**Motor-driven linear slide, 200 mm stroke**

**Who needs it and why**
- Builders of small test rigs, dispensing benches and assembly fixtures need a ready-made axis that they can bolt down, wire up and load.
- They buy single units from specialist dealers, so the slide must suit common motors, nuts and tooling plates.

**What it must do**
- Stroke: 200 mm.
- Carry 25 kg, lying level.
- Speed: 100 mm/s.
- Thrust while moving: 670 N.
- Full motor steps of 0.05 mm or finer; return to a position within 0.1 mm.

**Size and mass**
- At most 460 x 65 x 90 mm (length, width, height), without loose leads.
- At most 3 kg.

**What it must fit**
- Load: flat tooling plates up to 100 mm long, centred on the platform, with M5 screws on 35 x 38 mm. They must clear the frame over the whole stroke.
- Mounting: M5 screws from below in two rows 20 mm apart, at any place along the length.
- Motor: NEMA 23 face (47.14 mm bolt square, 38.1 mm pilot, 6.35 mm shaft), so that dealers can supply replacements.
- Supply: the buyer's two-phase stepper driver, 36 V, 100 W, up to 3 A a phase.

**Where it works**
- Indoors, dry, up to 40 °C.
- The buyer's machine provides guarding, sensors and the stop circuit.

**Making it**
- 1,000 a year.
- The maker is a machine shop for motion parts. There is no budget for casting or moulding tools, and one fitter assembles each unit at a bench.

---

**What the loads come to**

The thrust sets the drive. With a 5 mm lead and 90 % efficiency, 670 N needs 670 × 0.005 / (2π × 0.9) = 0.59 N m at the screw, and 100 mm/s needs 1,200 rpm. A motor with that torque at speed has more at standstill. I take 1.2 N m, which gives 2π × 1.2 × 0.9 / 0.005 = 1,357 N, so the frame and screw bearings are sized for 1,350 N.

The 25 kg payload puts only 245 N on the guide. The harder case is thrust applied at the load face, 21 mm above the screw: 670 × 0.021 = 14 N m of pitch, and 28 N m at 1,350 N.

**Stacking the screw over one rail**

Two rails beside the nut would stiffen the carriage. Two 27 mm guide blocks with the 28 mm nut body between them are already 82 mm wide, and the limit is 65. So one MGN12 rail lies on the base and the screw runs straight above it, 53 mm above the mounting face. The carriage is then 48 mm wide, and one narrow block takes all the overhung load.

The motor sits in line. Beside the 40 mm base, its 56.4 mm body would make the slide about 96 mm wide. In line, the whole is 410 mm long.

**Screw and motor**

The ball screw is 16 mm in diameter with a 5 mm lead. A 10 mm lead would halve the speed of the motor, but also the thrust: 0.6 N m would give 339 N. At 5 mm, a 1.8° step moves the carriage 0.025 mm.

The motor is a 55 mm long NEMA 23 stepper, 2.8 A a phase. At full thrust and speed its shaft gives 0.6 × 125.7 = 75 W, which leaves 25 W of the supply for losses. Torque at 1,200 rpm from 36 V has to be measured.

**Keeping thrust out of the motor**

A 12 x 24 x 6 mm angular contact bearing stands at each end of the screw, face to face, and each takes thrust one way. Deep groove bearings of this size would not bear 1,350 N along the axis. With a static rating of 1.8 kN, the safety is 1,800 / (0.38 × 1,350) = 3.5. The screw's shoulders push on the inner rings. One outer ring stands against a shoulder in the bearing support, the other against an M25 x 1 adjusting ring in the end plate.

Turning that ring 30° past the end of play closes the pair by 1/12 mm, or 0.083 mm. I estimate 200 N of preload from this, still to be tested. The screw's M12 x 1 thread stays bare.

A rigid clamp coupling joins the screw to the motor. It is clamped while the motor flange stands 0.4 mm off its plate. Drawing the flange home then leaves the rotor floating against its own wave washer, so the motor carries no screw thrust as long as the screw's end moves less than 0.4 mm.

**A frame that thrust must not open**

The base is a 40 x 20 mm extrusion in 6063-T6, 333 mm long. A flat plate would fix the mounting holes, while slots let the buyer's nuts sit anywhere. At 333 m a year an extrusion die is justified. The top is milled, with a 1.2 mm shoulder for the rail, so rail and bearing support share one seat.

The plates are milled from 6061-T6. In steel, base and plates would bring the slide to about 3.4 kg.

Thrust tries to tip the end plate about its lower edge: 1,350 × 52.5 / 9.5 = 7.5 kN across two M6 screws. Keeping the joint shut right up to its top edge takes more: for a solid face 20 mm high, 1,350 × (1 + 43 × 6 / 20) / 2 = 9.4 kN a screw. Tightened to 12 N m, they hold about 10 kN each, so the margin is thin and the torque matters. Scatter in tightening can use it up, so the screws' real pull must be measured before the joint counts as shut. The plate itself sees 1,350 × 33 / (40 × 12² / 6) = 46 MPa just above the base.

The bearing support is an L with its foot toward the motor. Its two M5 screws lie only 6.5 mm from the foot's tipping edge, so an M4 from below, 21 mm from that edge, holds the upright down: 1,350 × 33 / 21 = 2.1 kN. Two 4 mm dowels take the thrust.

**Getting the nut to the screw's height**

Nothing adjusts the nut's height. The screw's bores therefore lie within a 0.02 mm position zone, and the adapter plate between guide block and carriage is held to ±0.02 mm. Sideways, the 4.5 mm holes for the carriage's M4 screws give play, and the screw itself sets the carriage before they are tightened.

The nut's flange has flats top and bottom. As a full 48 mm circle it would run into the guide block's end cap; with the flat down it clears by 0.5 mm. The load face stands at 74 mm, 1 mm above end plate, support and nut flange, so tooling passes over them.

**Making a thousand a year**

Plates and carriage are milled from bar, with each bore and its seat or dowel holes cut in one clamping. Coupling and adjusting ring are turned. Screw, guide, bearings, motor and fasteners are bought. No piece made here needs a casting or moulding tool.

**Leads**

Four leads leave the side of the motor's rear cap and end in a keyed four-pole plug. No cable travels.

**Assembly and service**

1. Tighten the rail against its shoulder, then fit slot nuts, dowels and bearing support.
2. Aside, press the bearings on the screw and bolt the nut into the carriage. Slide the screw into the support.
3. Slide the guide block, with its adapter plate, on to the rail and under the carriage.
4. Fit the end plate, set and lock the adjusting ring, then tighten the carriage screws.
5. Fit coupling, motor plate and motor.

The motor comes off by two clamp screws and its own four mounting screws, without touching the bearing preload.

**Check against the brief**

- Stroke 200 mm: met. 260 − 44 − 10 − 4 = 202 mm between hard stops.
- Payload 25 kg level: met with the load centred, 245 N on a block rated at 5.9 kN static. Overhung loads are limited by the single block.
- Speed 100 mm/s: to be tested at 36 V under load.
- Thrust 670 N: to be tested at speed. At the load face it uses 14 of the block's 36 N m static rating, and the 1,350 N at standstill uses 28, a safety of 1.2 with the payload added. That is thin, so a larger block must be considered before release; the guide's life with thrust there is still to be tested.
- Step: met, 0.025 of 0.05 mm. Repeatability of 0.1 mm: to be tested.
- Size: met, 410 x 58 x 81.5 of 460 x 65 x 90 mm, including the lead grommet.
- Mass: met, about 2.3 of 3 kg by estimate.
- Tooling plate: met, with 1 mm over the frame. At the motor-end stop a 100 mm plate ends 59 mm short of the taller motor plate.
- Mounting: met, two slots 20 mm apart along the whole base, for M5 drop-in nuts.
- Motor face: met, 47.14 mm bolt square, 38.2 mm bore for the pilot, 6.35 mm coupling bore. Driver current: met, 2.8 of 3 A a phase. 100 W supply: to be tested.
- 40 °C: to be tested with a hot motor. Over the 272 mm between the bearings' outer faces, aluminium outgrows steel by 272 × 11.5 × 10⁻⁶ × 20 = 0.063 mm in a 20 K rise, out of 0.083 mm of preload travel. A 27 K rise takes it all; if the motor brings that, the ring must be turned further.
- Tooling: met, no casting or moulding tool. Volume and bench assembly: machining and fitting times have to be worked out.

Three points stay open. The stops have no bumpers, so an overrun at full speed is a hard blow, estimated at 2 kN and still to be tested. The frame is sized for 1,350 N, so bumpers must be added, and the base and screw lengthened for them. The rigid coupling forgives little misalignment; its load on the motor's bearings is yet to be calculated. There is no brake, and the screw can be driven backward, so upright use needs one, or a counterweight, in the buyer's machine.

design.py (build123d, millimetres) builds the pieces and their assembly, and ends with product, the parts list, where each made piece names the folder of its shop programs. Its other words: bodies: what moves as one, the first standing still; joins: how the copies of a body hold; joints: a tree, each at 0 in the pose drawn; stops: copies that meet at the end of a range; couples: gears, screws, belts and cables; cables: drawn only; order: each copy with the way it comes from, and how far; show: about six seconds of the product at work; carries: the load of its use; yearly: how many are made in a year; spec: the ratings, loads, sizes and flows of such a product; drives: what moves each axis; tools: tool points with their payload; unit: two parts of one bought reducer or screw; tolerances: datums, sizes and fits that matter, by piece. Part 1 of 2:

FILE: design.py
"""Open ball screw linear stage: screw, MGN12 rail, NEMA 23 stepper, 200 mm stroke.

x runs along the screw from the idle end of the base to the motor. The end plate, the motor plate and
the round pieces on the screw's axis are built with their z along it.
"""
from math import cos, floor, pi, radians, sin, tan

from build123d import *


# ---- Layout
AXIS_Z = 53  # screw above the underside of the base
SPAN = 260  # end plate to bearing support
CARRIAGE_X = 50
CORNER = 1  # chamfer on the long top edges
LEAD_IN = 0.5
MOUTH = 0.3  # lead-in of the small bores
DRILL_POINT = 140
BORE_ZONE, DOWEL_ZONE, ADAPTER_BAND = 0.02, 0.015, 0.02  # positions of the screw's bores and the dowel holes; plus or minus on the adapter's height

# ---- Fasteners
CLEAR = {3: 3.4, 4: 4.5, 5: 5.5, 6: 6.4}
PITCH = {2: 0.4, 3: 0.5, 4: 0.7, 5: 0.8, 6: 1}
CAP_HEAD = {3: (5.5, 2.5), 4: (7, 3), 5: (8.5, 4), 6: (10, 5)}  # ISO 4762: head, key
SET_KEY = {3: 1.5, 6: 3}  # ISO 4026
SUNK_HEAD, SUNK_KEY, SUNK_SOCKET = 6.72, 2, 1.3  # ISO 10642 M3
SUNK_DROP = 0.1  # keeps those heads under the carriage's seat
DOWEL_L, DOWEL_DEPTH = 8, 4.5  # ISO 2338, shut in between two blind holes
PLATE_DOWEL_D, FOOT_DOWEL_D = 3, 4

# ---- Base: the maker's extrusion, with the slots of the 20 series, slot 6
BASE_L, BASE_W, BASE_H, BASE_R = 333, 40, 20, 1.5
SLOT_Y, SLOT_W, DIE_R = 10, 6.2, 0.4
SLOT_LIP, SLOT_ROOM, SLOT_KNEE, SLOT_DEPTH = 2, 10, 3.9, 5.6  # top and sides, for sliding nuts
MOUNT_LIP, MOUNT_ROOM, MOUNT_KNEE = 1.8, 11, 3.4  # the two slots below, whose ends the plates shut, take that series' drop-in hammer nuts
BASE_STOCK = 0.3  # milled off the top and the shoulder, so that rail and support share one true seat
SHOULDER_H = 1.2  # the rail's reference edge, on its far side
CORE_D, CORE_TAP = 5, 18
VOID_W, VOID_H, VOID_CORNER = 10, 8, 1.2
END_SCREW_L, END_CBORE_D, END_CBORE_DEPTH = 20, 11, 6.2  # M6
DOWEL_INSET = 2.5  # of the plates' dowels from the base's upper corners

# ---- Screw bearings: two angular contact bearings, face to face, each of which takes the thrust one way
SCREW_BEARING, SCREW_RING_D = (12, 24, 6), 15.8  # 71901 AC: bore, outside, width; outside of the inner ring
SEAT_PLAY = 0.01  # H7: the outer rings slide in their seats
RING_GAP, RING_RIM, SHIELD_DEPTH = 0.3, 1.5, 0.2
SHOULDER_BORE = 20  # behind both bearings
ADJUSTER_D, ADJUSTER_PITCH, ADJUSTER_L, ADJUSTER_KEY, ADJUSTER_TAP = 25, 1, 5.7, 8, 6.5  # M25 x 1, preloads the pair
NOSE_D, NOSE_L, NOSE_RECESS = 23.5, 1, 0.8  # the adjusting ring bears on the outer ring only
LOCK_DEPTH, LOCK_SCREW_L = 9, 6  # an M3 set screw from the far side locks the adjusting ring

# ---- Plates
PLATE_TOP = 73
PLATE_LIFT = 0.5  # keeps both plates off the face that the base is bolted to
END_T = 12
SUPPORT_T, FOOT_L, FOOT_H = 10, 25, 9
FOOT_HOLE, FOOT_CBORE_D, FOOT_CBORE_DEPTH, FOOT_SCREW_L = 18.5, 10, 4, 10
FOOT_DOWEL_X = (10, 21)  # two dowels locate the support and take its thrust
TNUT_L, TNUT_W, TNUT_H, TNUT_NECK_W, TNUT_NECK_H = 10, 9.6, 3.3, 5.8, 1.5
ANCHOR_HOLE, ANCHOR_L, ANCHOR_TAP, ANCHOR_DRILL = 4, 16, 11.2, 12.5  # an M4 from below keeps the thrust from tipping the support
ANCHOR_ACCESS_D = 7.4
MOTOR_PLATE_W, MOTOR_PLATE_T, PILOT_BORE = 57, 10, 38.2
MOTOR_SCREW_L = 12

# ---- Guide: MGN12 rail and MGN12H block
RAIL_X, RAIL_L, RAIL_W, RAIL_H = 2, 256, 12, 8
RAIL_END, RAIL_PITCH, RAIL_HOLES = 16, 25, 10
RAIL_HOLE_D, RAIL_CBORE_D, RAIL_CBORE_DEPTH, RAIL_SCREW_L = 3.5, 6, 4.5, 8
BLOCK_W, BLOCK_L, BLOCK_TOP, BLOCK_UNDER, BLOCK_GAP = 27, 32.4, 13, 3, 0.25
BLOCK_HOLES, BLOCK_TAP, BLOCK_DRILL, BLOCK_SCREW_L = 20, 3.5, 4, 8
BLOCK_SHIFT = 1.5  # keeps the scraper behind the carriage's stop face
GUIDE_CAP_L, SCRAPER_L, SCRAPER_GAP, GUIDE_CAP_DROP = 5, 1.5, 0.05, 0.5
END_BOLT_D, END_BOLT_L, END_BOLT_HEAD, END_BOLT_TAP, END_BOLT_Y, END_BOLT_Z = 2, 9, 3.6, 3.5, 9.5, 10
GUIDE_BALL_D, GUIDE_RACE_D, GUIDE_BALLS = 2.38, 2.44, 26  # balls a circuit, drawn a little apart
RACE_Z, RACE_Y, RETURN_Y = 5.6, 6.2, 10.6

# ---- Carriage
CARRIAGE_L, CARRIAGE_W, CARRIAGE_BELOW = 44, 48, 15
CARRIAGE_ABOVE = 21  # the load's face stands 1 above end plate, support and nut flange
CARRIAGE_EDGE, BOLT_MOUTH = 0.4, 0.2  # chamfers round the end faces and the counterbores
LOAD_HOLES, HOLE_ROWS = 35, 38  # M5 for the load: along, across
LOAD_TAP, LOAD_DRILL = 10, 12
BOLT_HOLES, BOLT_CBORE_D = 20, 7.5
BOLT_CBORE_DEPTH, BOLT_L = 17, 25
FLANGE_TAP, FLANGE_DRILL, FLANGE_SCREW_L = 7.2, 8.4, 16
ADAPTER_L, ADAPTER_T = 32, 6
CHANNEL_W, CHANNEL_DEPTH = 27.3, 1  # straddles the guide block

# ---- Ball screw SFU1605, its ends machined to order
SCREW_D, SCREW_ROOT, LEAD = 16, 13.9, 5
GROOVE_D, GROOVE_START = 3.26, 1
SEAM_W, SEAM_DEPTH = 0.6, 0.2  # the fold that rolling leaves on the crest
IDLE_END_L = 6
JOURNAL_L, THREAD_L, THREAD_PITCH, THREAD_DEPTH = 23, 13, 1, 0.5
TAIL_D, TAIL_L = 10, 15
SHAFT_PLAY, JOURNAL_FIT = 0.01, 0.01  # g6 under its bore; k5 in a bearing's inner ring
JOURNAL_RELIEF = 0.03  # the drive bearing slides freely up to its seat
NUT_D, NUT_L, NUT_BORE = 28, 42, 16.6  # DIN 69051 flange nut
FLANGE_D, FLANGE_T, FLANGE_FLATS, FLANGE_PCD, FLANGE_HOLE_D = 48, 10, 40, 38, 5.5
FLANGE_ANGLES, FLANGE_SPARE = (0, 45, 135, 180), (225, 315)
WIPER_D, WIPER_L, WIPER_GAP = 22, 5, 0.3  # labyrinth rings that run clear of the crest
FLANGE_SET_L, BODY_SET_L, WIPER_DIMPLE = 10, 4, 1.3  # M3 set screws, whose tips key the wipers
GREASE_ANGLE, GREASE_Z, GREASE_DEPTH, GREASE_PLUG_L, GREASE_WAY = -22.5, 4, 7, 5, 1.5  # M6 port
NUT_BALL_D, NUT_BALLS, CIRCUITS, FIRST_CIRCUIT = 3.175, 15, 3, -6  # balls a circuit, drawn a little apart
RETURN_ANGLE, RETURN_LIFT = 90, 1.3  # the balls cross the crest
WINDOW_L, WINDOW_W, WINDOW_SLANT = 14, 7, 28

# ---- Coupling
COUPLING_X, COUPLING_D, COUPLING_L, COUPLING_TURN = 297.5, 25, 40, 13
COUPLING_DEEP = 17  # of the screw's bore
SLIT_W = 1
CLAMP_Z = (4.5, 12, 24.5, 32)  # two screws a shaft, all clear of the motor plate
CLAMP_R, CLAMP_SEAT, CLAMP_POCKET_W, CLAMP_SCREW_L = 8.2, 3, 6, 10

# ---- Stepper motor, NEMA 23
MOTOR_W, MOTOR_L, MOTOR_FLANGE_T, MOTOR_CORNER_R = 56.4, 55, 5, 1.5
BOLT_SQUARE, MOTOR_HOLE_D, PILOT_D, PILOT_H = 47.14, 5, 38.1, 1.6
RECESS, RECESS_R, RECESS_EDGE_R = 19, 4, 1
FRONT_CAP_L, REAR_CAP_L, CAP_SEAM = 11, 10.5, 0.2
TIE_X, TIE_Y, TIE_NOTCH_W, TIE_NOTCH_DEPTH = 15.7, 25, 6.4, 3
TIE_D, TIE_L, TIE_HEAD_D, TIE_HEAD_H = 3, 48, 5.6, 2.4
MOTOR_SHAFT_D, MOTOR_SHAFT_L, FLAT_L, FLAT_DEPTH = 6.35, 21, 15, 0.5
MOTOR_BEARING, MOTOR_RING_D, HUB_D = (8, 22, 7), 12.5, 26  # 608
FRONT_BEARING_Z, REAR_BEARING_Z = 0.5, 45.5
WAVE_BORE, WAVE_D, WAVE_T = 16, 21.6, 0.8  # as fitted; 2.2 high when free, 0.3 when flat
ROTOR_SET = 0.4  # the coupling holds the rotor this far off its front shoulder, so that it floats both ways and takes no thrust
POLES, POLE_W, YOKE_R, SHOE_R, SHOE_GAP = 8, 6, 24, 19.2, 1.6
STATOR_BORE, ROTOR_D, ROTOR_TEETH, POLE_TEETH, TOOTH_GAP, TOOTH_H = 35, 34.7, 50, 6, 1.1, 0.9
MAGNET_D, MAGNET_T, ROTOR_CAP_L, SPACER_D = 30, 3, 14.5, 11
COIL_BUILD, COIL_IN, COIL_OUT, INSULATOR_T, INSULATOR_H = 3.8, 20, 23.8, 0.7, 4.5
FRONT_ROOM, REAR_ROOM, ROOM_R, SLOT_LINER = 5.5, 8.5, 25, 0.2
BOARD_L, BOARD_W, BOARD_T, PAD_L = 9, 18, 1, 4
GROMMET_W, GROMMET_H, GROMMET_LIP = 11, 4.5, 1
LEAD_D, LEAD_PITCH = 1.5, 2.4
BEND_R, BEND_FALL = 5.5, 45  # of the leads behind the grommet
LEADS = {
    "black": [(428, 16, 24), (439, 6, 18), (436, -9, 11), (426, -35, 3), (425, -49, 1), (436, -56, 1), (452, -60, 1)],
    "red": [(423, 23, 34), (438, 16, 29), (440, 0, 22), (432, -26, 7), (432, -40, 2), (442, -47, 1), (455, -52, 1)],
    "blue": [(422, 28, 37), (440, 18, 25), (441, 2, 17), (434, -23, 4), (434, -36, 1), (443, -44, 1), (457, -50, 1)],
    "green": [(420, 28, 41), (436, 15, 34), (439, -2, 27), (435, -24, 13), (437, -36, 7), (444, -45, 4), (456, -49, 4), (467, -57, 6)],
}
PLUG_L, PLUG_W, PLUG_H, PLUG_PITCH = 13.1, 15.8, 6.5, 3.96  # JST VH
LATCH_T, PLUG_ENTRY_D, CONTACT_L, CONTACT_W = 1.2, 2, 9, 2.8
PLUG_X, PLUG_Y = 482, -60
PLUG_POLES = ("black", "green", "red", "blue")  # poles 1 to 4: A+, A-, B+, B

# ---- Ratings
STROKE, SPEED, PAYLOAD_KG = 200, 100, 25
RUNNING_NM, HOLDING_NM, EFFICIENCY = 0.6, 1.2, 0.9

# ---- Places that follow
MOTOR_X = BASE_L + MOTOR_PLATE_T
MOTOR_PLATE_H = AXIS_Z + MOTOR_PLATE_W / 2
CARRIAGE_MID = CARRIAGE_X + CARRIAGE_L / 2
NUT_X = CARRIAGE_X + CARRIAGE_L
BLOCK_X = CARRIAGE_MID + BLOCK_SHIFT
ADAPTER_TOP = AXIS_Z - CARRIAGE_BELOW
ANCHOR_X = SPAN + ANCHOR_HOLE
RAIL_STOP = RAIL_X + RAIL_L
SEAT_D, SEAT_DEPTH = SCREW_BEARING[1] + SEAT_PLAY, SCREW_BEARING[2]
BASE_WALL = (BASE_H - VOID_H) / 2
TRAVEL = (-CARRIAGE_X, SPAN - NUT_X - FLANGE_T - 4)  # the M4 heads are 4 high
HOME = (TRAVEL[0] + TRAVEL[1] - STROKE) / 2
BALL_R = (SCREW_ROOT + GROOVE_D) / 2
STATOR_L = MOTOR_L - FRONT_CAP_L - REAR_CAP_L
REAR_CAP_Z = FRONT_CAP_L + STATOR_L
ROTOR_Z = FRONT_CAP_L + STATOR_L / 2
BOARD_Z = REAR_CAP_Z + INSULATOR_H
LEAD_Z = BOARD_Z + BOARD_T + LEAD_D / 2


def grid(a, b, centre=(0, 0)):
    """The four corners of a hole pattern."""
    return [(centre[0] + i * a / 2, centre[1] + j * b / 2) for i, j in ((-1, -1), (1, -1), (1, 1), (-1, 1))]


def on_flange(angles):
    return [(FLANGE_PCD / 2 * cos(radians(a)), FLANGE_PCD / 2 * sin(radians(a))) for a in angles]


RAIL_SCREWS = [RAIL_X + RAIL_END + k * RAIL_PITCH for k in range(RAIL_HOLES)]
CORES = [(-SLOT_Y, BASE_H / 2), (SLOT_Y, BASE_H / 2)]
PLATE_DOWELS = [(s * (BASE_W / 2 - DOWEL_INSET), BASE_H - DOWEL_INSET) for s in (-1, 1)]
FOOT_SCREWS = [(FOOT_HOLE, -SLOT_Y), (FOOT_HOLE, SLOT_Y)]
MOTOR_SCREWS = grid(BOLT_SQUARE, BOLT_SQUARE, (0, AXIS_Z))
LOAD_SCREWS = grid(LOAD_HOLES, HOLE_ROWS)
CARRIAGE_BOLTS = grid(BOLT_HOLES, HOLE_ROWS)
FLANGE_SCREWS = on_flange(FLANGE_ANGLES)
BLOCK_SCREWS = grid(BLOCK_HOLES, BLOCK_HOLES, (BLOCK_SHIFT, 0))
END_BOLTS = [(-END_BOLT_Y, END_BOLT_Z), (END_BOLT_Y, END_BOLT_Z)]
TIES = grid(2 * TIE_X, 2 * TIE_Y)
POLE_ROW = [(k - 1.5) * PLUG_PITCH for k in range(4)]
LEAD_ROW = [(k - 1.5) * LEAD_PITCH for k in range(4)]

UP, DOWN = (Align.CENTER, Align.CENTER, Align.MIN), (Align.CENTER, Align.CENTER, Align.MAX)


# ======== Features that several pieces share
def point_of(d):
    """Height of a drill's point."""
    return d / 2 / tan(radians(DRILL_POINT / 2))


def hole(*steps, mouth=0, point=False):
    """The room that a hole takes, down from z = 0, in steps of (diameter, depth)."""
    (first, _), (last, deep) = steps[0], steps[-1]
    outline = [(0, 0), (first / 2 + mouth, 0)] + [(first / 2, -mouth)] * bool(mouth)
    for k, (d, depth) in enumerate(steps):
        outline += [(d / 2, -steps[k - 1][1])] * bool(k) + [(d / 2, -depth)]
    with BuildPart() as room:
        with BuildSketch(Plane.XZ):
            Polygon(*outline, (0, -deep - point * point_of(last)), align=None)
        revolve(axis=Axis.Z)
    return room.part


def cut(room, face, places):
    """Takes a hole's room out of the piece in hand, at each place on a face."""
    add([face * Pos(*place) * room for place in places], mode=Mode.SUBTRACT)


def cross_recess(face, size):
    """Sinks a driver's cross into the head in hand."""
    for turn in (0, 90):
        add(face * Rot(0, 0, turn) * Box(size, size / 4, size * 0.8, mode=Mode.PRIVATE), mode=Mode.SUBTRACT)


def facing_down(z=0):
    """An underside, whose y is the piece's."""
    return Plane((0, 0, z), x_dir=(-1, 0, 0), z_dir=(0, 0, -1))


def dowel_hole(d):
    return hole((d, DOWEL_DEPTH), mouth=MOUTH, point=True)


def plate_outline(width, height, bottom=0):
    """A plate's corners, clockwise, with the two upper ones chamfered."""
    w = width / 2
    return [(-w, bottom), (-w, height - CORNER), (CORNER - w, height), (w - CORNER, height), (w, height - CORNER), (w, bottom)]


def carriage_outline():
    """Across the screw, clockwise."""
    w, low = CARRIAGE_W / 2, -CARRIAGE_BELOW
    upper = plate_outline(CARRIAGE_W, CARRIAGE_ABOVE, low + LEAD_IN)
    return upper + [(w - LEAD_IN, low), (LEAD_IN - w, low)]


def ring(bore, outside, length):
    with BuildPart() as piece:
        with BuildSketch():
            Circle(outside / 2)
            Circle(bore / 2, mode=Mode.SUBTRACT)
        extrude(amount=length)
    return piece.part


# ======== Made pieces
def slot_outline(lip, room, knee):
    """A T-slot, down from its mouth."""
    half = [(SLOT_W / 2, SHOULDER_H), (SLOT_W / 2, -lip), (room / 2, -lip), (room / 2, -knee), (room / 2 - SLOT_DEPTH + knee, -SLOT_DEPTH)]
    return [(-x, y) for x, y in half] + half[::-1]


def base_section():
    """Across the base as it is extruded, about the middle of its finished height."""
    slot_edge = SLOT_Y - SLOT_W / 2
    mouths = [Location((y, BASE_H / 2)) for y in (-SLOT_Y, SLOT_Y)] + [Location((s * BASE_W / 2, 0), -90 * s) for s in (1, -1)]
    with BuildSketch() as void:
        Rectangle(VOID_W, VOID_H)
        chamfer(void.vertices(), VOID_CORNER)
    with BuildSketch() as section:
        with Locations((0, BASE_STOCK / 2)):
            RectangleRounded(BASE_W, BASE_H + BASE_STOCK, BASE_R)
        with Locations((slot_edge, BASE_H / 2)):
            Rectangle(slot_edge - RAIL_W / 2 + BASE_STOCK, SHOULDER_H, align=(Align.MAX, Align.MIN))
        with Locations(*mouths):
            Polygon(*slot_outline(SLOT_LIP, SLOT_ROOM, SLOT_KNEE), align=None, mode=Mode.SUBTRACT)
        with Locations(*[Location((y, -BASE_H / 2), 180) for y in (-SLOT_Y, SLOT_Y)]):
            Polygon(*slot_outline(MOUNT_LIP, MOUNT_ROOM, MOUNT_KNEE), align=None, mode=Mode.SUBTRACT)
        add(void.sketch, mode=Mode.SUBTRACT)
        fillet([v for v in section.vertices() if abs(v.X) + abs(v.Y) < (BASE_W + BASE_H) / 2 - 2 * BASE_R], DIE_R)
        with Locations((-SLOT_Y, 0), (SLOT_Y, 0)):
            Circle(CORE_D / 2, mode=Mode.SUBTRACT)
    return section.sketch


def make_base():
    top = Plane.XY.offset(BASE_H)
    with BuildPart() as base:
        with BuildSketch(Plane.YZ):
            with Locations((0, BASE_H / 2)):
                add(base_section())
        extrude(amount=BASE_L)
        # the top is milled flat, but for the shoulder beside the rail
        with BuildSketch(top):
            Rectangle(BASE_L, BASE_W, align=(Align.MIN, Align.CENTER))
            with Locations((0, RAIL_W / 2)):
                Rectangle(RAIL_STOP, SLOT_Y - RAIL_W / 2, align=Align.MIN, mode=Mode.SUBTRACT)
        extrude(amount=SHOULDER_H, mode=Mode.SUBTRACT)
        # M3 for the rail, into the void
        cut(hole((3, BASE_H / 2)), top, [(x, 0) for x in RAIL_SCREWS])
        cut(dowel_hole(FOOT_DOWEL_D), top, [(SPAN + x, 0) for x in FOOT_DOWEL_X])
        # the anchor screw's head passes the lower wall and bears in the void
        cut(hole((ANCHOR_ACCESS_D, BASE_H / 2), (CLEAR[4], BASE_H)), facing_down(), [(-ANCHOR_X, 0)])
        # M6 and dowels for the plates
        for end in (Plane((0, 0, 0), x_dir=(0, -1, 0), z_dir=(-1, 0, 0)), Plane.YZ.offset(BASE_L)):
            cut(hole((6, CORE_TAP)), end, CORES)
            cut(dowel_hole(PLATE_DOWEL_D), end, PLATE_DOWELS)
    return base.part


def make_end_plate():
    """The face at z = 0 lies on the base's end."""
    outside = facing_down(-END_T)
    with BuildPart() as plate:
        with BuildSketch():
            Polygon(*plate_outline(BASE_W, PLATE_TOP, PLATE_LIFT)[::-1], align=None)
        extrude(amount=-END_T)
        # the bearing's seat runs through, and is tapped from outside for the adjusting ring
        cut(hole((SEAT_D, END_T), mouth=LEAD_IN), Plane.XY, [(0, AXIS_Z)])
        cut(hole((ADJUSTER_D, ADJUSTER_TAP)), outside, [(0, AXIS_Z)])
        cut(hole((3, BASE_W / 2)), Plane.YZ.offset(BASE_W / 2), [(AXIS_Z, -LOCK_DEPTH)])
        cut(hole((END_CBORE_D, END_CBORE_DEPTH), (CLEAR[6], END_T)), outside, CORES)
        cut(dowel_hole(PLATE_DOWEL_D), Plane.XY, PLATE_DOWELS)
    return plate.part


def make_adjusting_ring():
    """Its nose bears on the idle bearing at z = 0."""
    r, nose, recess = ADJUSTER_D / 2, NOSE_D / 2, SHOULDER_BORE / 2
    with BuildPart() as adjuster:
        with BuildSketch(Plane.XZ):
            Polygon((0, NOSE_RECESS), (recess, NOSE_RECESS), (recess, 0), (nose, 0), (nose, NOSE_L), (r, NOSE_L + r - nose),
                    (r, ADJUSTER_L - r + nose), (nose, ADJUSTER_L), (0, ADJUSTER_L), align=None)
        revolve(axis=Axis.Z)
        with BuildSketch():
            RegularPolygon(ADJUSTER_KEY / 2, 6, major_radius=False)
        extrude(amount=ADJUSTER_L, mode=Mode.SUBTRACT)
        cut(hole((ADJUSTER_KEY - 2 * MOUTH, ADJUSTER_L), mouth=CORNER + MOUTH), Plane.XY.offset(ADJUSTER_L), [(0, 0)])
    return adjuster.part


def make_motor_plate():
    """The face at z = 0 lies on the base's end."""
    with BuildPart() as plate:
        with BuildSketch():
            Polygon(*plate_outline(MOTOR_PLATE_W, MOTOR_PLATE_H, PLATE_LIFT)[::-1], align=None)
        extrude(amount=MOTOR_PLATE_T)
        motor_side = Plane.XY.offset(MOTOR_PLATE_T)
        # NEMA 23 pilot and bolt square
        cut(hole((PILOT_BORE, MOTOR_PLATE_T), mouth=LEAD_IN), motor_side, [(0, AXIS_Z)])
        cut(hole((4, MOTOR_PLATE_T)), motor_side, MOTOR_SCREWS)
        cut(hole((END_CBORE_D, END_CBORE_DEPTH), (CLEAR[6], MOTOR_PLATE_T)), motor_side, CORES)
        cut(dowel_hole(PLATE_DOWEL_D), facing_down(), PLATE_DOWELS)
    return plate.part


def make_bearing_support():
    """Stands on z = 0, with the bearing's face at x = 0."""
    with BuildPart() as support:
        with BuildSketch(Plane.YZ):
            Polygon(*plate_outline(BASE_W, PLATE_TOP - BASE_H)[::-1], align=None)
        extrude(amount=SUPPORT_T)
        with Locations((FOOT_L / 2, 0)):
            Box(FOOT_L, BASE_W, FOOT_H, align=UP)
        bearing_side = Plane((0, 0, 0), x_dir=(0, -1, 0), z_dir=(-1, 0, 0))
        cut(hole((SEAT_D, SEAT_DEPTH), (SHOULDER_BORE, SUPPORT_T), mouth=LEAD_IN), bearing_side, [(0, AXIS_Z - BASE_H)])
        cut(hole((FOOT_CBORE_D, FOOT_CBORE_DEPTH), (CLEAR[5], FOOT_H)), Plane.XY.offset(FOOT_H), FOOT_SCREWS)
        cut(hole((4, ANCHOR_TAP), (4 - PITCH[4], ANCHOR_DRILL), point=True), facing_down(), [(-ANCHOR_HOLE, 0)])
        cut(dowel_hole(FOOT_DOWEL_D), facing_down(), [(-x, 0) for x in FOOT_DOWEL_X])
    return support.part


def make_carriage():
    """About the middle of its bore, which runs along x."""
    with BuildPart() as carriage:
        with BuildSketch(Plane.YZ):
            Polygon(*carriage_outline()[::-1], align=None)
        extrude(amount=CARRIAGE_L / 2, both=True)
        chamfer(carriage.faces().filter_by(Axis.X).edges(), CARRIAGE_EDGE)
        flange_face, top = Plane.YZ.offset(CARRIAGE_L / 2), Plane.XY.offset(CARRIAGE_ABOVE)
        cut(hole((NUT_D, CARRIAGE_L), mouth=MOUTH), flange_face, [(0, 0)])
        cut(hole((4, FLANGE_TAP), (4 - PITCH[4], FLANGE_DRILL), point=True), flange_face, FLANGE_SCREWS)
        cut(hole((5, LOAD_TAP), (5 - PITCH[5], LOAD_DRILL), point=True), top, LOAD_SCREWS)
        cut(hole((BOLT_CBORE_D, BOLT_CBORE_DEPTH), (CLEAR[4], CARRIAGE_ABOVE + CARRIAGE_BELOW), mouth=BOLT_MOUTH), top, CARRIAGE_BOLTS)
    return carriage.part


def make_adapter_plate():
    """The carriage stands on z = 0."""
    with BuildPart() as plate:
        Box(ADAPTER_L, CARRIAGE_W, ADAPTER_T, align=DOWN)
        chamfer(plate.edges().group_by(Axis.Z)[-1], LEAD_IN)
        with Locations((0, 0, -ADAPTER_T)):
            Box(ADAPTER_L, CHANNEL_W, CHANNEL_DEPTH, align=UP, mode=Mode.SUBTRACT)
        chamfer([e for e in plate.edges().group_by(Axis.Z)[0].filter_by(Axis.X) if abs(e.center().Y) < CHANNEL_W / 2 + MOUTH], MOUTH)
        # MGN12H hole pattern
        cut(hole((CLEAR[3], ADAPTER_T), mouth=(SUNK_HEAD - CLEAR[3]) / 2 + SUNK_DROP), Plane.XY, BLOCK_SCREWS)
        cut(hole((4, ADAPTER_T)), Plane.XY, CARRIAGE_BOLTS)
    return plate.part


def make_coupling():
    """The screw enters at z = 0; the long slit lies toward -y, the clamp screws come from +x."""
    r, big, small = COUPLING_D / 2, TAIL_D / 2, MOTOR_SHAFT_D / 2
    cone = point_of(TAIL_D) - point_of(MOTOR_SHAFT_D)
    with BuildPart() as coupling:
        with BuildSketch(Plane.XZ) as half:
            Polygon((big, 0), (r, 0), (r, COUPLING_L), (small, COUPLING_L), (small, COUPLING_DEEP + cone), (big, COUPLING_DEEP), align=None)
            ends = half.vertices().group_by(Axis.Y)
            chamfer(ends[0] + ends[-1], MOUTH)
        revolve(axis=Axis.Z)
        with Locations((0, -r / 2, 0)):
            Box(SLIT_W, r, COUPLING_L, align=UP, mode=Mode.SUBTRACT)
        # the cross slit lets each half close on its own shaft
        with Locations((-r / 2, 0, COUPLING_L / 2)):
            Box(r, COUPLING_D, SLIT_W, mode=Mode.SUBTRACT)
        # the heads' pockets open outward
        with BuildSketch(Plane.YZ.offset(CLAMP_SEAT)):
            with Locations(*[(-CLAMP_R - r / 2, z) for z in CLAMP_Z]):
                SlotCenterToCenter(r, CLAMP_POCKET_W)
        extrude(amount=r, mode=Mode.SUBTRACT)
        cut(hole((CLEAR[3], r), (3, COUPLING_D)), Plane.YZ.offset(r), [(-CLAMP_R, z) for z in CLAMP_Z])
    return coupling.part


# ======== Standard parts
def make_cap_screw(d, length):
    head, key = CAP_HEAD[d]
    with BuildPart() as screw:
        Cylinder(head / 2, d, align=UP)
        chamfer(screw.edges().sort_by(Axis.Z)[-1], d / 10)
        Cylinder(d / 2, length, align=DOWN)
        chamfer(screw.edges().sort_by(Axis.Z)[0], d * 0.12)
        with BuildSketch(Plane.XY.offset(d)):
            RegularPolygon(key / 2, 6, major_radius=False)
        extrude(amount=-d * 0.55, mode=Mode.SUBTRACT)
    return screw.part


def make_sunk_screw(length):
    with BuildPart() as screw:
        add(hole((3, length), mouth=(SUNK_HEAD - 3) / 2))
        chamfer(screw.edges().sort_by(Axis.Z)[0], MOUTH)
        with BuildSketch():
            RegularPolygon(SUNK_KEY / 2, 6, major_radius=False)
        extrude(amount=-SUNK_SOCKET, mode=Mode.SUBTRACT)
    return screw.part


def make_set_screw(d, length):
    with BuildPart() as screw:
        Cylinder(d / 2, length, align=DOWN)
        chamfer(screw.edges().sort_by(Axis.Z)[0], d / 10)
        with BuildSketch():
            RegularPolygon(SET_KEY[d] / 2, 6, major_radius=False)
        extrude(amount=-length * 0.4, mode=Mode.SUBTRACT)
    return screw.part


def make_dowel(d):
    with BuildPart() as pin:
        Cylinder(d / 2, DOWEL_L, align=UP)
        chamfer(pin.edges().filter_by(GeomType.CIRCLE), MOUTH)
    return pin.part


def make_slot_nut():
    """Its shoulders, at z = 0, bear under the slot's lips."""
    with BuildPart() as nut:
        Box(TNUT_L, TNUT_W, TNUT_H, align=DOWN)
        chamfer(nut.edges().group_by(Axis.Z)[0].filter_by(Axis.X), TNUT_H / 2)
        Box(TNUT_L, TNUT_NECK_W, TNUT_NECK_H, align=UP)
        chamfer(nut.edges().filter_by(Axis.Z), LEAD_IN)
        Hole(5 / 2)
    return nut.part


def make_outer_ring(bearing, inner_d):
    """With its two shields, which lie a little under the faces."""
    _, outside, width = bearing
    with BuildPart() as outer:
        add(ring(inner_d + 2 * RING_GAP, outside, width))
        chamfer(outer.edges().filter_by(GeomType.CIRCLE).group_by(Edge.radius)[-1], MOUTH)
        for face in (facing_down(), Plane.XY.offset(width)):
            cut(hole((outside - 2 * RING_RIM, SHIELD_DEPTH)), face, [(0, 0)])
    return outer.part


def make_inner_ring(bearing, inner_d):
    return ring(bearing[0], inner_d, bearing[2])


def make_plug():
    """Lies on z = 0; the leads enter at x = 0, and the latch keys it."""
    with BuildPart() as plug:
        Box(PLUG_L, PLUG_W, PLUG_H, align=(Align.MIN, Align.CENTER, Align.MIN))
        with Locations((PLUG_L / 2, 0, PLUG_H)):
            Box(2 * LATCH_T, PLUG_PITCH, LATCH_T, align=UP)
            with Locations((0, 0, LATCH_T)):
                Box(PLUG_L, PLUG_PITCH, LATCH_T, align=UP)
        with Locations((PLUG_L, 0, PLUG_H + LATCH_T)):
            Box(LATCH_T, PLUG_PITCH, LATCH_T / 2, align=(Align.MAX, Align.CENTER, Align.MAX))
        with Locations(*[(PLUG_L / 2, y, PLUG_H / 2) for y in POLE_ROW]):
            Box(CONTACT_L, CONTACT_W, CONTACT_W, mode=Mode.SUBTRACT)
        cut(hole((PLUG_ENTRY_D, PLUG_L)), Plane.YZ.offset(PLUG_L), [(y, PLUG_H / 2) for y in POLE_ROW])
    return plug.part


def make_plug_contact():
    with BuildPart() as contact:
        Box(CONTACT_L, CONTACT_W, CONTACT_W)
        cut(hole((LEAD_D, CONTACT_L)), Plane.YZ.offset(CONTACT_L / 2), [(0, 0)])
    return contact.part


# ======== Guide rail and block, about the middle of the rail's seat
def guide_race(side):
    """The closed path of one ball circuit."""
    turn = RETURN_Y - RACE_Y
    with BuildSketch(Plane.XY.offset(RACE_Z)) as loop:
        with Locations((0, side * (RACE_Y + turn / 2))):
            SlotCenterToCenter(BLOCK_L, turn)
    return loop.sketch.wire()


def guide_section(top, gap):
    """The saddle that straddles the rail."""
    with BuildSketch() as saddle:
        with Locations((0, (top + BLOCK_UNDER) / 2)):
            Rectangle(BLOCK_W, top - BLOCK_UNDER)
        chamfer(saddle.vertices(), MOUTH)
        Rectangle(RAIL_W + 2 * gap, 2 * (RAIL_H + gap), mode=Mode.SUBTRACT)
    return saddle.sketch


def make_rail():
    with BuildPart() as rail:
        with BuildSketch(Plane.YZ) as section:
            Rectangle(RAIL_W, RAIL_H, align=(Align.CENTER, Align.MIN))
            chamfer(section.vertices(), MOUTH)
            with Locations((-RACE_Y, RACE_Z), (RACE_Y, RACE_Z)):
                Circle(GUIDE_RACE_D / 2, mode=Mode.SUBTRACT)
        extrude(amount=RAIL_L)
        cut(hole((RAIL_CBORE_D, RAIL_CBORE_DEPTH), (RAIL_HOLE_D, RAIL_H)), Plane.XY.offset(RAIL_H), [(x - RAIL_X, 0) for x in RAIL_SCREWS])
    return rail.part


def make_guide_block():
    with BuildPart() as block:
        with BuildSketch(Plane.YZ):
            add(guide_section(BLOCK_TOP, BLOCK_GAP))
            with Locations(*[(s * y, RACE_Z) for y in (RACE_Y, RETURN_Y) for s in (-1, 1)]):
                Circle(GUIDE_RACE_D / 2, mode=Mode.SUBTRACT)
        extrude(amount=BLOCK_L / 2, both=True)
        cut(hole((3, BLOCK_DRILL)), Plane.XY.offset(BLOCK_TOP), grid(BLOCK_HOLES, BLOCK_HOLES))
        for turn in (0, 180):
            cut(hole((END_BOLT_D, END_BOLT_TAP)), Rot(0, 0, turn) * Plane.YZ.offset(BLOCK_L / 2).location, END_BOLTS)
    return block.part


def make_guide_cap():
    """Turns the balls from the loaded race into the return bore."""
    turn = (RETURN_Y - RACE_Y) / 2
    with BuildPart() as cap:
        with BuildSketch(Plane.YZ):
            add(guide_section(BLOCK_TOP - GUIDE_CAP_DROP, BLOCK_GAP))
        extrude(amount=GUIDE_CAP_L)
        with Locations(*[(0, s * (RACE_Y + turn), RACE_Z) for s in (-1, 1)]):
            Torus(turn, GUIDE_RACE_D / 2, mode=Mode.SUBTRACT)
        cut(hole((END_BOLT_D, GUIDE_CAP_L)), Plane.YZ.offset(GUIDE_CAP_L), END_BOLTS)
    return cap.part


def make_scraper():
    with BuildPart() as scraper:
        with BuildSketch(Plane.YZ):
            add(guide_section(BLOCK_TOP - GUIDE_CAP_DROP, SCRAPER_GAP))
        extrude(amount=SCRAPER_L)
        cut(end_screw_room(), Plane.YZ.offset(SCRAPER_L), END_BOLTS)
    return scraper.part


def end_screw_room():
    return hole((END_BOLT_D, END_BOLT_L), mouth=(END_BOLT_HEAD - END_BOLT_D) / 2)


def make_guide_end_screw():
    with BuildPart() as screw:
        add(end_screw_room())
        cross_recess(Plane.XY, END_BOLT_D)
    return screw.part


def make_ball(d):
    with BuildPart() as ball:
        Sphere(d / 2)
    return ball.part


# ======== Ball screw and nut
def make_ball_screw():
    """The idle shoulder is at z = 0."""
    bore, _, width = SCREW_BEARING
    r, fit, journal, tail = SCREW_D / 2, (bore + JOURNAL_FIT) / 2, (bore - JOURNAL_RELIEF) / 2, (TAIL_D - SHAFT_PLAY) / 2
    seat = [(fit, SPAN), (fit, SPAN + width), (journal, SPAN + width + LEAD_IN)]
    start, end = SPAN + JOURNAL_L, SPAN + JOURNAL_L + THREAD_L
    # the bare M12 x 1 thread is drawn as rings
    teeth = [p for k in range(THREAD_L // THREAD_PITCH) for p in ((journal, start + (k + 0.2) * THREAD_PITCH), (journal - THREAD_DEPTH, start + (k + 0.6) * THREAD_PITCH), (journal, start + (k + 1) * THREAD_PITCH))][:-1]
    with BuildPart() as turn:
        with BuildLine() as path:
            Helix(LEAD, LEAD, r)
        with BuildSketch(Plane.XZ):
            with Locations((BALL_R, 0)):
                Circle(GROOVE_D / 2)
        sweep(path=path.wire(), is_frenet=True)
        with BuildSketch(Plane.XZ):
            with Locations((r, LEAD / 2)):
                Polygon((-SEAM_DEPTH, 0), (SEAM_DEPTH, -SEAM_W), (SEAM_DEPTH, SEAM_W), align=None)
        sweep(path=path.wire(), is_frenet=True)
    with BuildPart() as screw:
        Cylinder(r, SPAN, align=UP, rotation=(0, 0, 90))
        chamfer(screw.edges().filter_by(GeomType.CIRCLE), LEAD_IN)
        for first in (-1, 0):
            add([Pos(0, 0, GROOVE_START + k * LEAD) * turn.part for k in range(first, SPAN // LEAD + 1, 2)], mode=Mode.SUBTRACT, clean=False)
        with BuildSketch(Plane.XZ):
            Polygon((0, 0), (0, -IDLE_END_L), (fit - LEAD_IN, -IDLE_END_L), (fit, LEAD_IN - IDLE_END_L), (fit, 0), align=None)
            Polygon((0, SPAN), *seat, *teeth, (journal - THREAD_DEPTH, end), (tail, end), (tail, end + TAIL_L - LEAD_IN), (tail - LEAD_IN, end + TAIL_L), (0, end + TAIL_L), align=None)
        revolve(axis=Axis.Z, clean=False)
    return screw.part


def nut_race(start=0, end=360):
    """One ball circuit: it follows the groove for most of a turn, and steps back over the crest on +x."""
    points = []
    for step in range(start, end + 1, 5):
        angle = (step + 180) % 360 - 180
        t = min(max(angle / RETURN_ANGLE + 0.5, 0), 1)
        r = BALL_R + RETURN_LIFT * sin(pi * t) ** 2
        back = t - sin(2 * pi * t) / (2 * pi)
        points.append(Vector(r * cos(radians(angle)), r * sin(radians(angle)), LEAD * (angle / 360 + 0.5 - back)))
    return Edge.make_spline(points)


def circuit_places():
    """Each circuit is turned so that its balls lie in the screw's groove."""
    heights = [FIRST_CIRCUIT - k * LEAD * (1 + 1 / CIRCUITS) for k in range(CIRCUITS)]
    return [Location((0, 0, z), 360 * ((NUT_X + z - GROOVE_START) / LEAD + 0.5)) for z in heights]


def race_room(start, end):
    """The balls' channel between two angles."""
    race = nut_race(start, end)
    with BuildPart() as room:
        with BuildSketch(Plane(race @ 0, z_dir=race % 0)):
            Circle(GROOVE_D / 2)
        sweep(path=race, is_frenet=True)
    return room.part


def window_room():
    with BuildPart() as room:
        with BuildSketch(Plane.YZ):
            SlotOverall(WINDOW_L, WINDOW_W, rotation=-WINDOW_SLANT)
        extrude(amount=NUT_D)
    return room.part


def radial(angle, r, z):
    """A face that looks outward."""
    return Location((0, 0, z), angle) * Plane.YZ.offset(r).location


WIPER_SCREWS = [radial(90, WIPER_D / 2, z) for z in (FLANGE_T - WIPER_L / 2, FLANGE_T - NUT_L + WIPER_L / 2)]
GREASE_PORT = radial(GREASE_ANGLE, FLANGE_D / 2, GREASE_Z)


def make_ball_nut():
    """The flange bears on z = 0."""
    with BuildPart() as nut:
        Cylinder((NUT_D - SHAFT_PLAY) / 2, NUT_L - FLANGE_T, align=DOWN)
        Cylinder(FLANGE_D / 2, FLANGE_T, align=UP)
        chamfer([e for e in nut.edges().filter_by(GeomType.CIRCLE) if e.radius > NUT_D / 2 or e.center().Z < 0], MOUTH)
        Box(FLANGE_D, FLANGE_FLATS, 2 * NUT_L, mode=Mode.INTERSECT)
        front = Plane.XY.offset(FLANGE_T)
        cut(hole((FLANGE_HOLE_D, FLANGE_T)), front, on_flange(FLANGE_ANGLES + FLANGE_SPARE))
        for end in (front, facing_down(FLANGE_T - NUT_L)):
            cut(hole((WIPER_D, WIPER_L), (NUT_BORE, NUT_L)), end, [(0, 0)])
        add([place * Pos(0, 0, (FLANGE_FLATS - WIPER_D) / 2) * hole((3, (FLANGE_FLATS - NUT_BORE) / 2 - 1)) for place in WIPER_SCREWS], mode=Mode.SUBTRACT)
        add(GREASE_PORT * hole((6, GREASE_DEPTH), (GREASE_WAY, FLANGE_D / 2)), mode=Mode.SUBTRACT)
        for room in (window_room(), race_room(15, 345)):
            add([place * room for place in circuit_places()], mode=Mode.SUBTRACT, clean=False)
    return nut.part


def make_deflector():
    with BuildPart() as deflector:
        add(Pos(0, 0, -WINDOW_L / 2) * ring(NUT_BORE, NUT_D - 2 * MOUTH, WINDOW_L))
        add(window_room(), mode=Mode.INTERSECT)
        add(race_room(-RETURN_ANGLE, RETURN_ANGLE), mode=Mode.SUBTRACT, clean=False)
    return deflector.part


def make_wiper():
    with BuildPart() as wiper:
        add(ring(SCREW_D + 2 * WIPER_GAP, WIPER_D, WIPER_L))
        cut(hole((3, WIPER_DIMPLE)), radial(90, WIPER_D / 2, WIPER_L / 2), [(0, 0)])
    return wiper.part


# ======== Stepper motor: the flange bears on z = 0, and the leads leave toward +x
def motor_section():
    """The square with its four recessed corners and the tie screws' holes."""
    with BuildSketch() as section:
        Rectangle(MOTOR_W, 2 * RECESS)
        Rectangle(2 * RECESS, MOTOR_W)
        fillet(section.vertices().group_by(lambda v: round(abs(v.X) + abs(v.Y)))[0], RECESS_R)
        fillet(section.vertices().group_by(lambda v: round(abs(v.X) + abs(v.Y)))[-1], RECESS_EDGE_R)
        with Locations(*TIES):
            Circle(TIE_D / 2, mode=Mode.SUBTRACT)
    return section.sketch


def octagon(r):
    with BuildSketch() as sides:
        RegularPolygon(r, POLES, major_radius=False, rotation=180 / POLES)
    return sides.sketch


def winding_room():
    with BuildSketch() as room:
        add(octagon(ROOM_R))
        Circle(HUB_D / 2, mode=Mode.SUBTRACT)
    return room.sketch


def make_motor_front_cap():
    with BuildPart() as cap:
        with BuildSketch():
            RectangleRounded(MOTOR_W, MOTOR_W, MOTOR_CORNER_R)
            with GridLocations(BOLT_SQUARE, BOLT_SQUARE, 2, 2):
                Circle(MOTOR_HOLE_D / 2, mode=Mode.SUBTRACT)
            with Locations(*TIES):
                Circle(TIE_D / 2, mode=Mode.SUBTRACT)
        extrude(amount=MOTOR_FLANGE_T)
        extrude(motor_section(), amount=FRONT_CAP_L)
        Cylinder(PILOT_D / 2, PILOT_H, align=DOWN)
        chamfer(cap.edges().sort_by(Axis.Z)[0], MOUTH)
        with BuildSketch():
            with Locations(*[(x, y + y / abs(y) * TIE_NOTCH_W / 2) for x, y in TIES]):
                SlotCenterToCenter(TIE_NOTCH_W, TIE_NOTCH_W, rotation=90)
        extrude(amount=TIE_NOTCH_DEPTH, mode=Mode.SUBTRACT)
        inside = Plane.XY.offset(FRONT_CAP_L)
        extrude(inside * winding_room(), amount=-FRONT_ROOM, mode=Mode.SUBTRACT)
        pocket = FRONT_CAP_L - FRONT_BEARING_Z
        cut(hole((HUB_D, pocket - MOTOR_BEARING[2]), (MOTOR_BEARING[1], pocket), (MOTOR_RING_D + 1, FRONT_CAP_L + PILOT_H)), inside, [(0, 0)])
    return cap.part


def make_motor_rear_cap():
    """It lies on the stator at z = 0."""
    with BuildPart() as cap:
        extrude(motor_section(), amount=REAR_CAP_L)
        chamfer(cap.faces().sort_by(Axis.Z)[0].outer_wire().edges(), CAP_SEAM)
        extrude(winding_room(), amount=REAR_ROOM, mode=Mode.SUBTRACT)
        bearing = REAR_BEARING_Z - REAR_CAP_Z
        cut(hole((HUB_D, bearing), (MOTOR_BEARING[1], bearing + ROTOR_SET + MOTOR_BEARING[2] + WAVE_T)), facing_down(), [(0, 0)])
        with Locations((MOTOR_W / 2, 0, LEAD_Z - REAR_CAP_Z)):
            Box(MOTOR_W - 2 * ROOM_R + 1, GROMMET_W, GROMMET_H, mode=Mode.SUBTRACT)
    return cap.part


def make_motor_stator():
    """Eight toothed poles."""
    tooth = 360 / ROTOR_TEETH
    with BuildSketch() as slots:
        add(octagon(YOKE_R))
        Circle(SHOE_R, mode=Mode.SUBTRACT)
        with PolarLocations(YOKE_R, POLES):
            Rectangle(YOKE_R, POLE_W, mode=Mode.SUBTRACT)
        with PolarLocations(SHOE_R, POLES, start_angle=180 / POLES):
            Rectangle(2 * (SHOE_R - STATOR_BORE / 2) + 1, SHOE_GAP)
    with BuildPart() as stator:
        with BuildSketch():
            add(motor_section())
            Circle(STATOR_BORE / 2, mode=Mode.SUBTRACT)
            add(slots.sketch, mode=Mode.SUBTRACT)
            for k in range(POLE_TEETH - 1):
                with PolarLocations(STATOR_BORE / 2, POLES, start_angle=(k + 1 - POLE_TEETH / 2) * tooth):
                    Rectangle(2 * TOOTH_H, TOOTH_GAP, mode=Mode.SUBTRACT)
        extrude(amount=STATOR_L)
    return stator.part


def make_motor_insulator():
    with BuildPart() as insulator:
        with BuildSketch():
            add(octagon(YOKE_R + INSULATOR_T))
            add(octagon(YOKE_R), mode=Mode.SUBTRACT)
            with PolarLocations(COIL_IN - INSULATOR_T / 2, POLES):
                Rectangle(INSULATOR_T, POLE_W + 2 * COIL_BUILD)
        extrude(amount=INSULATOR_H)
        with BuildSketch():
            with PolarLocations((COIL_IN + YOKE_R) / 2, POLES):
                Rectangle(YOKE_R - COIL_IN, POLE_W)
        extrude(amount=INSULATOR_T)
    return insulator.part


def make_motor_coil():
    """Round the pole on +x, about the stack's middle."""
    length = STATOR_L + 2 * INSULATOR_T
    with BuildPart() as coil:
        with BuildSketch(Plane.YZ.offset(COIL_IN)):
            RectangleRounded(POLE_W + 2 * COIL_BUILD, length + 2 * COIL_BUILD, COIL_BUILD)
            Rectangle(POLE_W + 2 * SLOT_LINER, length, mode=Mode.SUBTRACT)
        extrude(amount=COIL_OUT - COIL_IN)
    return coil.part


def make_motor_shaft():
    with BuildPart() as shaft:
        Cylinder((MOTOR_SHAFT_D - SHAFT_PLAY) / 2, MOTOR_SHAFT_L, align=DOWN)
        Cylinder(MOTOR_BEARING[0] / 2, REAR_BEARING_Z + MOTOR_BEARING[2], align=UP)
        chamfer(shaft.edges().sort_by(Axis.Z)[0], LEAD_IN)
        with Locations((0, MOTOR_SHAFT_D - FLAT_DEPTH, -MOTOR_SHAFT_L)):
            Box(MOTOR_SHAFT_D, MOTOR_SHAFT_D, FLAT_L, align=UP, mode=Mode.SUBTRACT)
    return shaft.part


def make_rotor_cap():
    with BuildPart() as cap:
        with BuildSketch():
            Circle(ROTOR_D / 2)
            Circle(MOTOR_BEARING[0] / 2, mode=Mode.SUBTRACT)
            with PolarLocations(ROTOR_D / 2, ROTOR_TEETH):
                Rectangle(2 * TOOTH_H, TOOTH_GAP, mode=Mode.SUBTRACT)
        extrude(amount=ROTOR_CAP_L)
    return cap.part


def make_rotor_magnet():
    return ring(MOTOR_BEARING[0], MAGNET_D, MAGNET_T)


def make_rotor_spacer(length):
    return ring(MOTOR_BEARING[0], SPACER_D, length)


def make_wave_washer():
    # drawn flat
    return ring(WAVE_BORE, WAVE_D, WAVE_T)


def make_tie_screw():
    with BuildPart() as screw:
        Cylinder(TIE_HEAD_D / 2, TIE_HEAD_H, align=UP)
        fillet(screw.edges().sort_by(Axis.Z)[-1], TIE_HEAD_H / 2)
        Cylinder(TIE_D / 2, TIE_L, align=DOWN)
        cross_recess(Plane.XY.offset(TIE_HEAD_H), TIE_D)
    return screw.part


def make_motor_board():
    """Joins the coils' ends to the leads; its outer edge is at x = 0."""
    with BuildPart() as board:
        Box(BOARD_L, BOARD_W, BOARD_T, align=(Align.MAX, Align.CENTER, Align.MIN))
        chamfer(board.edges().filter_by(Axis.Z), CORNER)
    return board.part


def make_grommet():
    """Its lip lies on the cap's side at z = 0."""
    with BuildPart() as grommet:
        Box(GROMMET_H + 2 * GROMMET_LIP, GROMMET_W + 2 * GROMMET_LIP, GROMMET_LIP, align=UP)
        fillet(grommet.edges().filter_by(Axis.Z), GROMMET_LIP)
        Box(GROMMET_H, GROMMET_W, MOTOR_W / 2 - ROOM_R, align=DOWN)
        with Locations(*[(0, y) for y in LEAD_ROW]):
            Hole(LEAD_D / 2)
    return grommet.part


# ======== Assembly
def across(x, y=0, z=AXIS_Z):
    """The place of a piece whose z runs along the screw."""
    return Pos(x, y, z) * Plane.YZ.location

FLIP = Rot(180, 0, 0)
NUT, MOTOR, BLOCK = across(NUT_X), across(MOTOR_X), Pos(BLOCK_X, 0, BASE_H)
ROTOR = MOTOR * Pos(0, 0, ROTOR_SET)
COUPLING = across(COUPLING_X) * Rot(0, 0, COUPLING_TURN)
ROTOR_HALF = MAGNET_T / 2 + ROTOR_CAP_L

if __name__ == "__main__":
    m3x8, m4x12, m4x16, m4x25 = make_cap_screw(3, RAIL_SCREW_L), make_cap_screw(4, MOTOR_SCREW_L), make_cap_screw(4, FLANGE_SCREW_L), make_cap_screw(4, BOLT_L)
    m5x10, m6x20, sunk = make_cap_screw(5, FOOT_SCREW_L), make_cap_screw(6, END_SCREW_L), make_sunk_screw(BLOCK_SCREW_L)
    clamp_screw, slot_nut, contact = make_cap_screw(3, CLAMP_SCREW_L), make_slot_nut(), make_plug_contact()
    plate_dowel, foot_dowel = make_dowel(PLATE_DOWEL_D), make_dowel(FOOT_DOWEL_D)
    screw_outer, screw_inner = make_outer_ring(SCREW_BEARING, SCREW_RING_D), make_inner_ring(SCREW_BEARING, SCREW_RING_D)
    guide_cap, scraper, end_screw, guide_ball = make_guide_cap(), make_scraper(), make_guide_end_screw(), make_ball(GUIDE_BALL_D)
    deflector, wiper, nut_ball = make_deflector(), make_wiper(), make_ball(NUT_BALL_D)
    insulator, coil, rotor_cap, tie = make_motor_insulator(), make_motor_coil(), make_rotor_cap(), make_tie_screw()
    motor_outer, motor_inner = make_outer_ring(MOTOR_BEARING, MOTOR_RING_D), make_inner_ring(MOTOR_BEARING, MOTOR_RING_D)
    front_spacer_z = FRONT_BEARING_Z + MOTOR_BEARING[2]
    assembly = Compound(children=[
        Pos(0, 0, 0) * make_base(),  # Base-1
        across(0, z=0) * make_end_plate(),  # End plate-1
        across(BASE_L, z=0) * make_motor_plate(),  # Motor plate-1
        Pos(SPAN, 0, BASE_H) * make_bearing_support(),  # Bearing support-1
        Pos(CARRIAGE_MID, 0, AXIS_Z) * make_carriage(),  # Carriage-1
        Pos(CARRIAGE_MID, 0, ADAPTER_TOP) * make_adapter_plate(),  # Adapter plate-1
        COUPLING * make_coupling(),  # Coupling-1
        across(-SEAT_DEPTH) * FLIP * make_adjusting_ring(),  # Adjusting ring-1
        Pos(-LOCK_DEPTH, ADJUSTER_D / 2 + LOCK_SCREW_L, AXIS_Z) * Rot(-90, 0, 0) * make_set_screw(3, LOCK_SCREW_L),  # Lock screw-1
        across(-SEAT_DEPTH) * screw_outer,  # Idle bearing outer ring-1
        across(-SEAT_DEPTH) * screw_inner,  # Idle bearing inner ring-1
        across(SPAN) * screw_outer,  # Drive bearing outer ring-1
        across(SPAN) * screw_inner,  # Drive bearing inner ring-1
        *[Pos(x, 0, BASE_H + RAIL_H - RAIL_CBORE_DEPTH) * m3x8 for x in RAIL_SCREWS],  # Rail screw
        *[across(END_CBORE_DEPTH - END_T, y, z) * FLIP * m6x20 for y, z in CORES],  # Plate screw
        *[across(MOTOR_X - END_CBORE_DEPTH, y, z) * m6x20 for y, z in CORES],  # Plate screw
        *[Pos(SPAN + x, y, BASE_H + FOOT_H - FOOT_CBORE_DEPTH) * m5x10 for x, y in FOOT_SCREWS],  # Support screw
        *[Pos(SPAN + x, y, BASE_H - SLOT_LIP) * slot_nut for x, y in FOOT_SCREWS],  # Slot nut
        Pos(ANCHOR_X, 0, BASE_H - BASE_WALL) * FLIP * make_cap_screw(4, ANCHOR_L),  # Anchor screw-1
        *[across(MOTOR_X + MOTOR_FLANGE_T, y, z) * m4x12 for y, z in MOTOR_SCREWS],  # Motor screw
        *[NUT * Pos(x, y, FLANGE_T) * m4x16 for x, y in FLANGE_SCREWS],  # Flange screw
        *[Pos(CARRIAGE_MID + x, y, AXIS_Z + CARRIAGE_ABOVE - BOLT_CBORE_DEPTH) * m4x25 for x, y in CARRIAGE_BOLTS],  # Carriage screw
        *[Pos(CARRIAGE_MID + x, y, ADAPTER_TOP - SUNK_DROP) * sunk for x, y in BLOCK_SCREWS],  # Block screw
        *[COUPLING * Pos(CLAMP_SEAT, -CLAMP_R, z) * Rot(0, 90, 0) * clamp_screw for z in CLAMP_Z],  # Clamp screw
        *[across(x - DOWEL_L / 2, y, z) * plate_dowel for x in (0, BASE_L) for y, z in PLATE_DOWELS],  # Dowel
        *[Pos(SPAN + x, 0, BASE_H - DOWEL_L / 2) * foot_dowel for x in FOOT_DOWEL_X],  # Support dowel
        Pos(RAIL_X, 0, BASE_H) * make_rail(),  # Rail-1
        BLOCK * make_guide_block(),  # Guide block-1
        *[BLOCK * Rot(0, 0, a) * Pos(BLOCK_L / 2, 0, 0) * guide_cap for a in (0, 180)],  # Guide end cap
        *[BLOCK * Rot(0, 0, a) * Pos(BLOCK_L / 2 + GUIDE_CAP_L, 0, 0) * scraper for a in (0, 180)],  # Guide scraper
        *[BLOCK * Rot(0, 0, a) * across(BLOCK_L / 2 + GUIDE_CAP_L + SCRAPER_L, y, z) * end_screw for a in (0, 180) for y, z in END_BOLTS],  # Guide end screw
        *[BLOCK * Pos(race @ (k / GUIDE_BALLS)) * guide_ball for race in map(guide_race, (-1, 1)) for k in range(GUIDE_BALLS)],  # Guide ball
        across(0) * make_ball_screw(),  # Ball screw-1
        NUT * make_ball_nut(),  # Ball nut-1
        *[NUT * place * deflector for place in circuit_places()],  # Deflector
        *[NUT * place * Pos(nut_race() @ (k / NUT_BALLS)) * nut_ball for place in circuit_places() for k in range(NUT_BALLS)],  # Nut ball
        *[NUT * Pos(0, 0, z) * wiper for z in (FLANGE_T - WIPER_L, FLANGE_T - NUT_L)],  # Nut wiper
        NUT * WIPER_SCREWS[0] * Pos(0, 0, FLANGE_SET_L - WIPER_DIMPLE) * make_set_screw(3, FLANGE_SET_L),  # Long wiper screw-1
        NUT * WIPER_SCREWS[1] * Pos(0, 0, BODY_SET_L - WIPER_DIMPLE) * make_set_screw(3, BODY_SET_L),  # Short wiper screw-1
        NUT * GREASE_PORT * Pos(0, 0, -LEAD_IN) * make_set_screw(6, GREASE_PLUG_L),  # Grease plug-1
        MOTOR * make_motor_front_cap(),  # Motor front cap-1
        MOTOR * Pos(0, 0, FRONT_CAP_L) * make_motor_stator(),  # Motor stator-1
        MOTOR * Pos(0, 0, REAR_CAP_Z) * make_motor_rear_cap(),  # Motor rear cap-1
        *[MOTOR * place * insulator for place in (Pos(0, 0, FRONT_CAP_L) * FLIP, Pos(0, 0, REAR_CAP_Z))],  # Motor insulator
        *[MOTOR * Location((0, 0, ROTOR_Z), k * 360 / POLES) * coil for k in range(POLES)],  # Motor coil
        *[MOTOR * Pos(x, y, TIE_NOTCH_DEPTH) * FLIP * tie for x, y in TIES],  # Motor tie screw
        MOTOR * Pos(YOKE_R + INSULATOR_T, 0, BOARD_Z) * make_motor_board(),  # Motor lead board-1
        MOTOR * Pos(MOTOR_W / 2, 0, LEAD_Z) * Rot(0, 90, 0) * make_grommet(),  # Motor grommet-1
        *[ROTOR * Pos(0, 0, z) * motor_outer for z in (FRONT_BEARING_Z, REAR_BEARING_Z)],  # Motor bearing outer ring
        *[ROTOR * Pos(0, 0, z) * motor_inner for z in (FRONT_BEARING_Z, REAR_BEARING_Z)],  # Motor bearing inner ring
        ROTOR * Pos(0, 0, REAR_BEARING_Z + MOTOR_BEARING[2]) * make_wave_washer(),  # Motor wave washer-1
        ROTOR * make_motor_shaft(),  # Motor shaft-1
        ROTOR * Pos(0, 0, ROTOR_Z - ROTOR_HALF) * rotor_cap,  # Rotor cap-1
        ROTOR * Location((0, 0, ROTOR_Z + MAGNET_T / 2), 180 / ROTOR_TEETH) * rotor_cap,  # Rotor cap-2
        ROTOR * Pos(0, 0, ROTOR_Z - MAGNET_T / 2) * make_rotor_magnet(),  # Rotor magnet-1
        ROTOR * Pos(0, 0, front_spacer_z) * make_rotor_spacer(ROTOR_Z - ROTOR_HALF - front_spacer_z),  # Rotor front spacer-1
        ROTOR * Pos(0, 0, ROTOR_Z + ROTOR_HALF) * make_rotor_spacer(REAR_BEARING_Z - ROTOR_Z - ROTOR_HALF),  # Rotor rear spacer-1
        Pos(PLUG_X, PLUG_Y, 0) * make_plug(),  # Motor plug-1
        *[Pos(PLUG_X + PLUG_L / 2, PLUG_Y + y, PLUG_H / 2) * contact for y in POLE_ROW],  # Plug contact
    ])


# ======== Product
def copies(name, count=1, first=1):
    return [f"{name}-{k}" for k in range(first, first + count)]


def made(folder, material, finish):
    return {"folder": folder, "material": material, "finish": finish}


def bought(name, material, finish, grams, **more):
    return {"bought": name, "material": material, "finish": finish, "grams": grams, **more}


def thread(d, mouth, end, male=False):
    return {"male": male, "d": d, "pitch": PITCH[d], "from": list(mouth), "to": list(end)}


def located(d, zone, *places):
    """H7 holes that lie within a zone, each given by a point on its axis."""
    return [{"at": list(at), "d": d, "size": "H7", "position": zone} for at in places]


def drawing(datums, features):
    """The face that a piece seats on is its first datum."""
    return {"general": "ISO 2768-mK", "datums": [list(at) for at in datums], "features": features}


def dowelled(face, dowel_d, dowels, bore_d, bore):
    """A piece that carries its bore on two dowels."""
    return drawing([face, *dowels], located(dowel_d, DOWEL_ZONE, *dowels) + located(bore_d, BORE_ZONE, bore))


def force(torque):
    """What a torque at the screw gives at the carriage, in whole tens of N."""
    return 10 * floor(2 * pi * torque * EFFICIENCY / (LEAD / 1000) / 10)


def lead(k, colour, way):
    """From its pad on the motor's board, through the grommet and down to its pole of the plug."""
    x, z = MOTOR_X + LEAD_Z, AXIS_Z + LEAD_ROW[k]
    pad, out, pole = (x, YOKE_R - PAD_L, z), (x, MOTOR_W / 2 + GROMMET_LIP, z), (PLUG_X, PLUG_Y + POLE_ROW[PLUG_POLES.index(colour)], PLUG_H / 2)
    side, fall = Vector(0, 1, 0), Vector(cos(radians(BEND_FALL)), 0, -sin(radians(BEND_FALL)))
    bend = [(tuple(Vector(out) + BEND_R * (side * sin(a) + fall * (1 - cos(a)))), tuple(side * cos(a) + fall * sin(a))) for a in (0, pi / 4, pi / 2)]
    points = [bend[-1][0], *way, pole]
    loose = [(b, tuple((Vector(c) - Vector(b)).normalized() + (Vector(b) - Vector(a)).normalized())) for a, b, c in zip(points, points[1:], points[2:])]
    through = [(pad, (0, 1, 0)), *bend, *loose, (pole, (1, 0, 0)), ((PLUG_X + PLUG_L / 3, *pole[1:]), (1, 0, 0))]
    return {"d": LEAD_D, "finish": f"{colour} plastic", "through": [["frame", list(at), list(heading)] for at, heading in through]}


PLATE, BLACK = "aluminium 6061-T6", "black anodised"
STEPPER = "stepper motor NEMA 23, 57 x 55, 2 phases, 1.8 deg, 2.8 A, 1.2 N m, 4 leads"
BALL_SCREW = "ball screw SFU1605 C7 with flange nut, 317 long, ends machined to order"
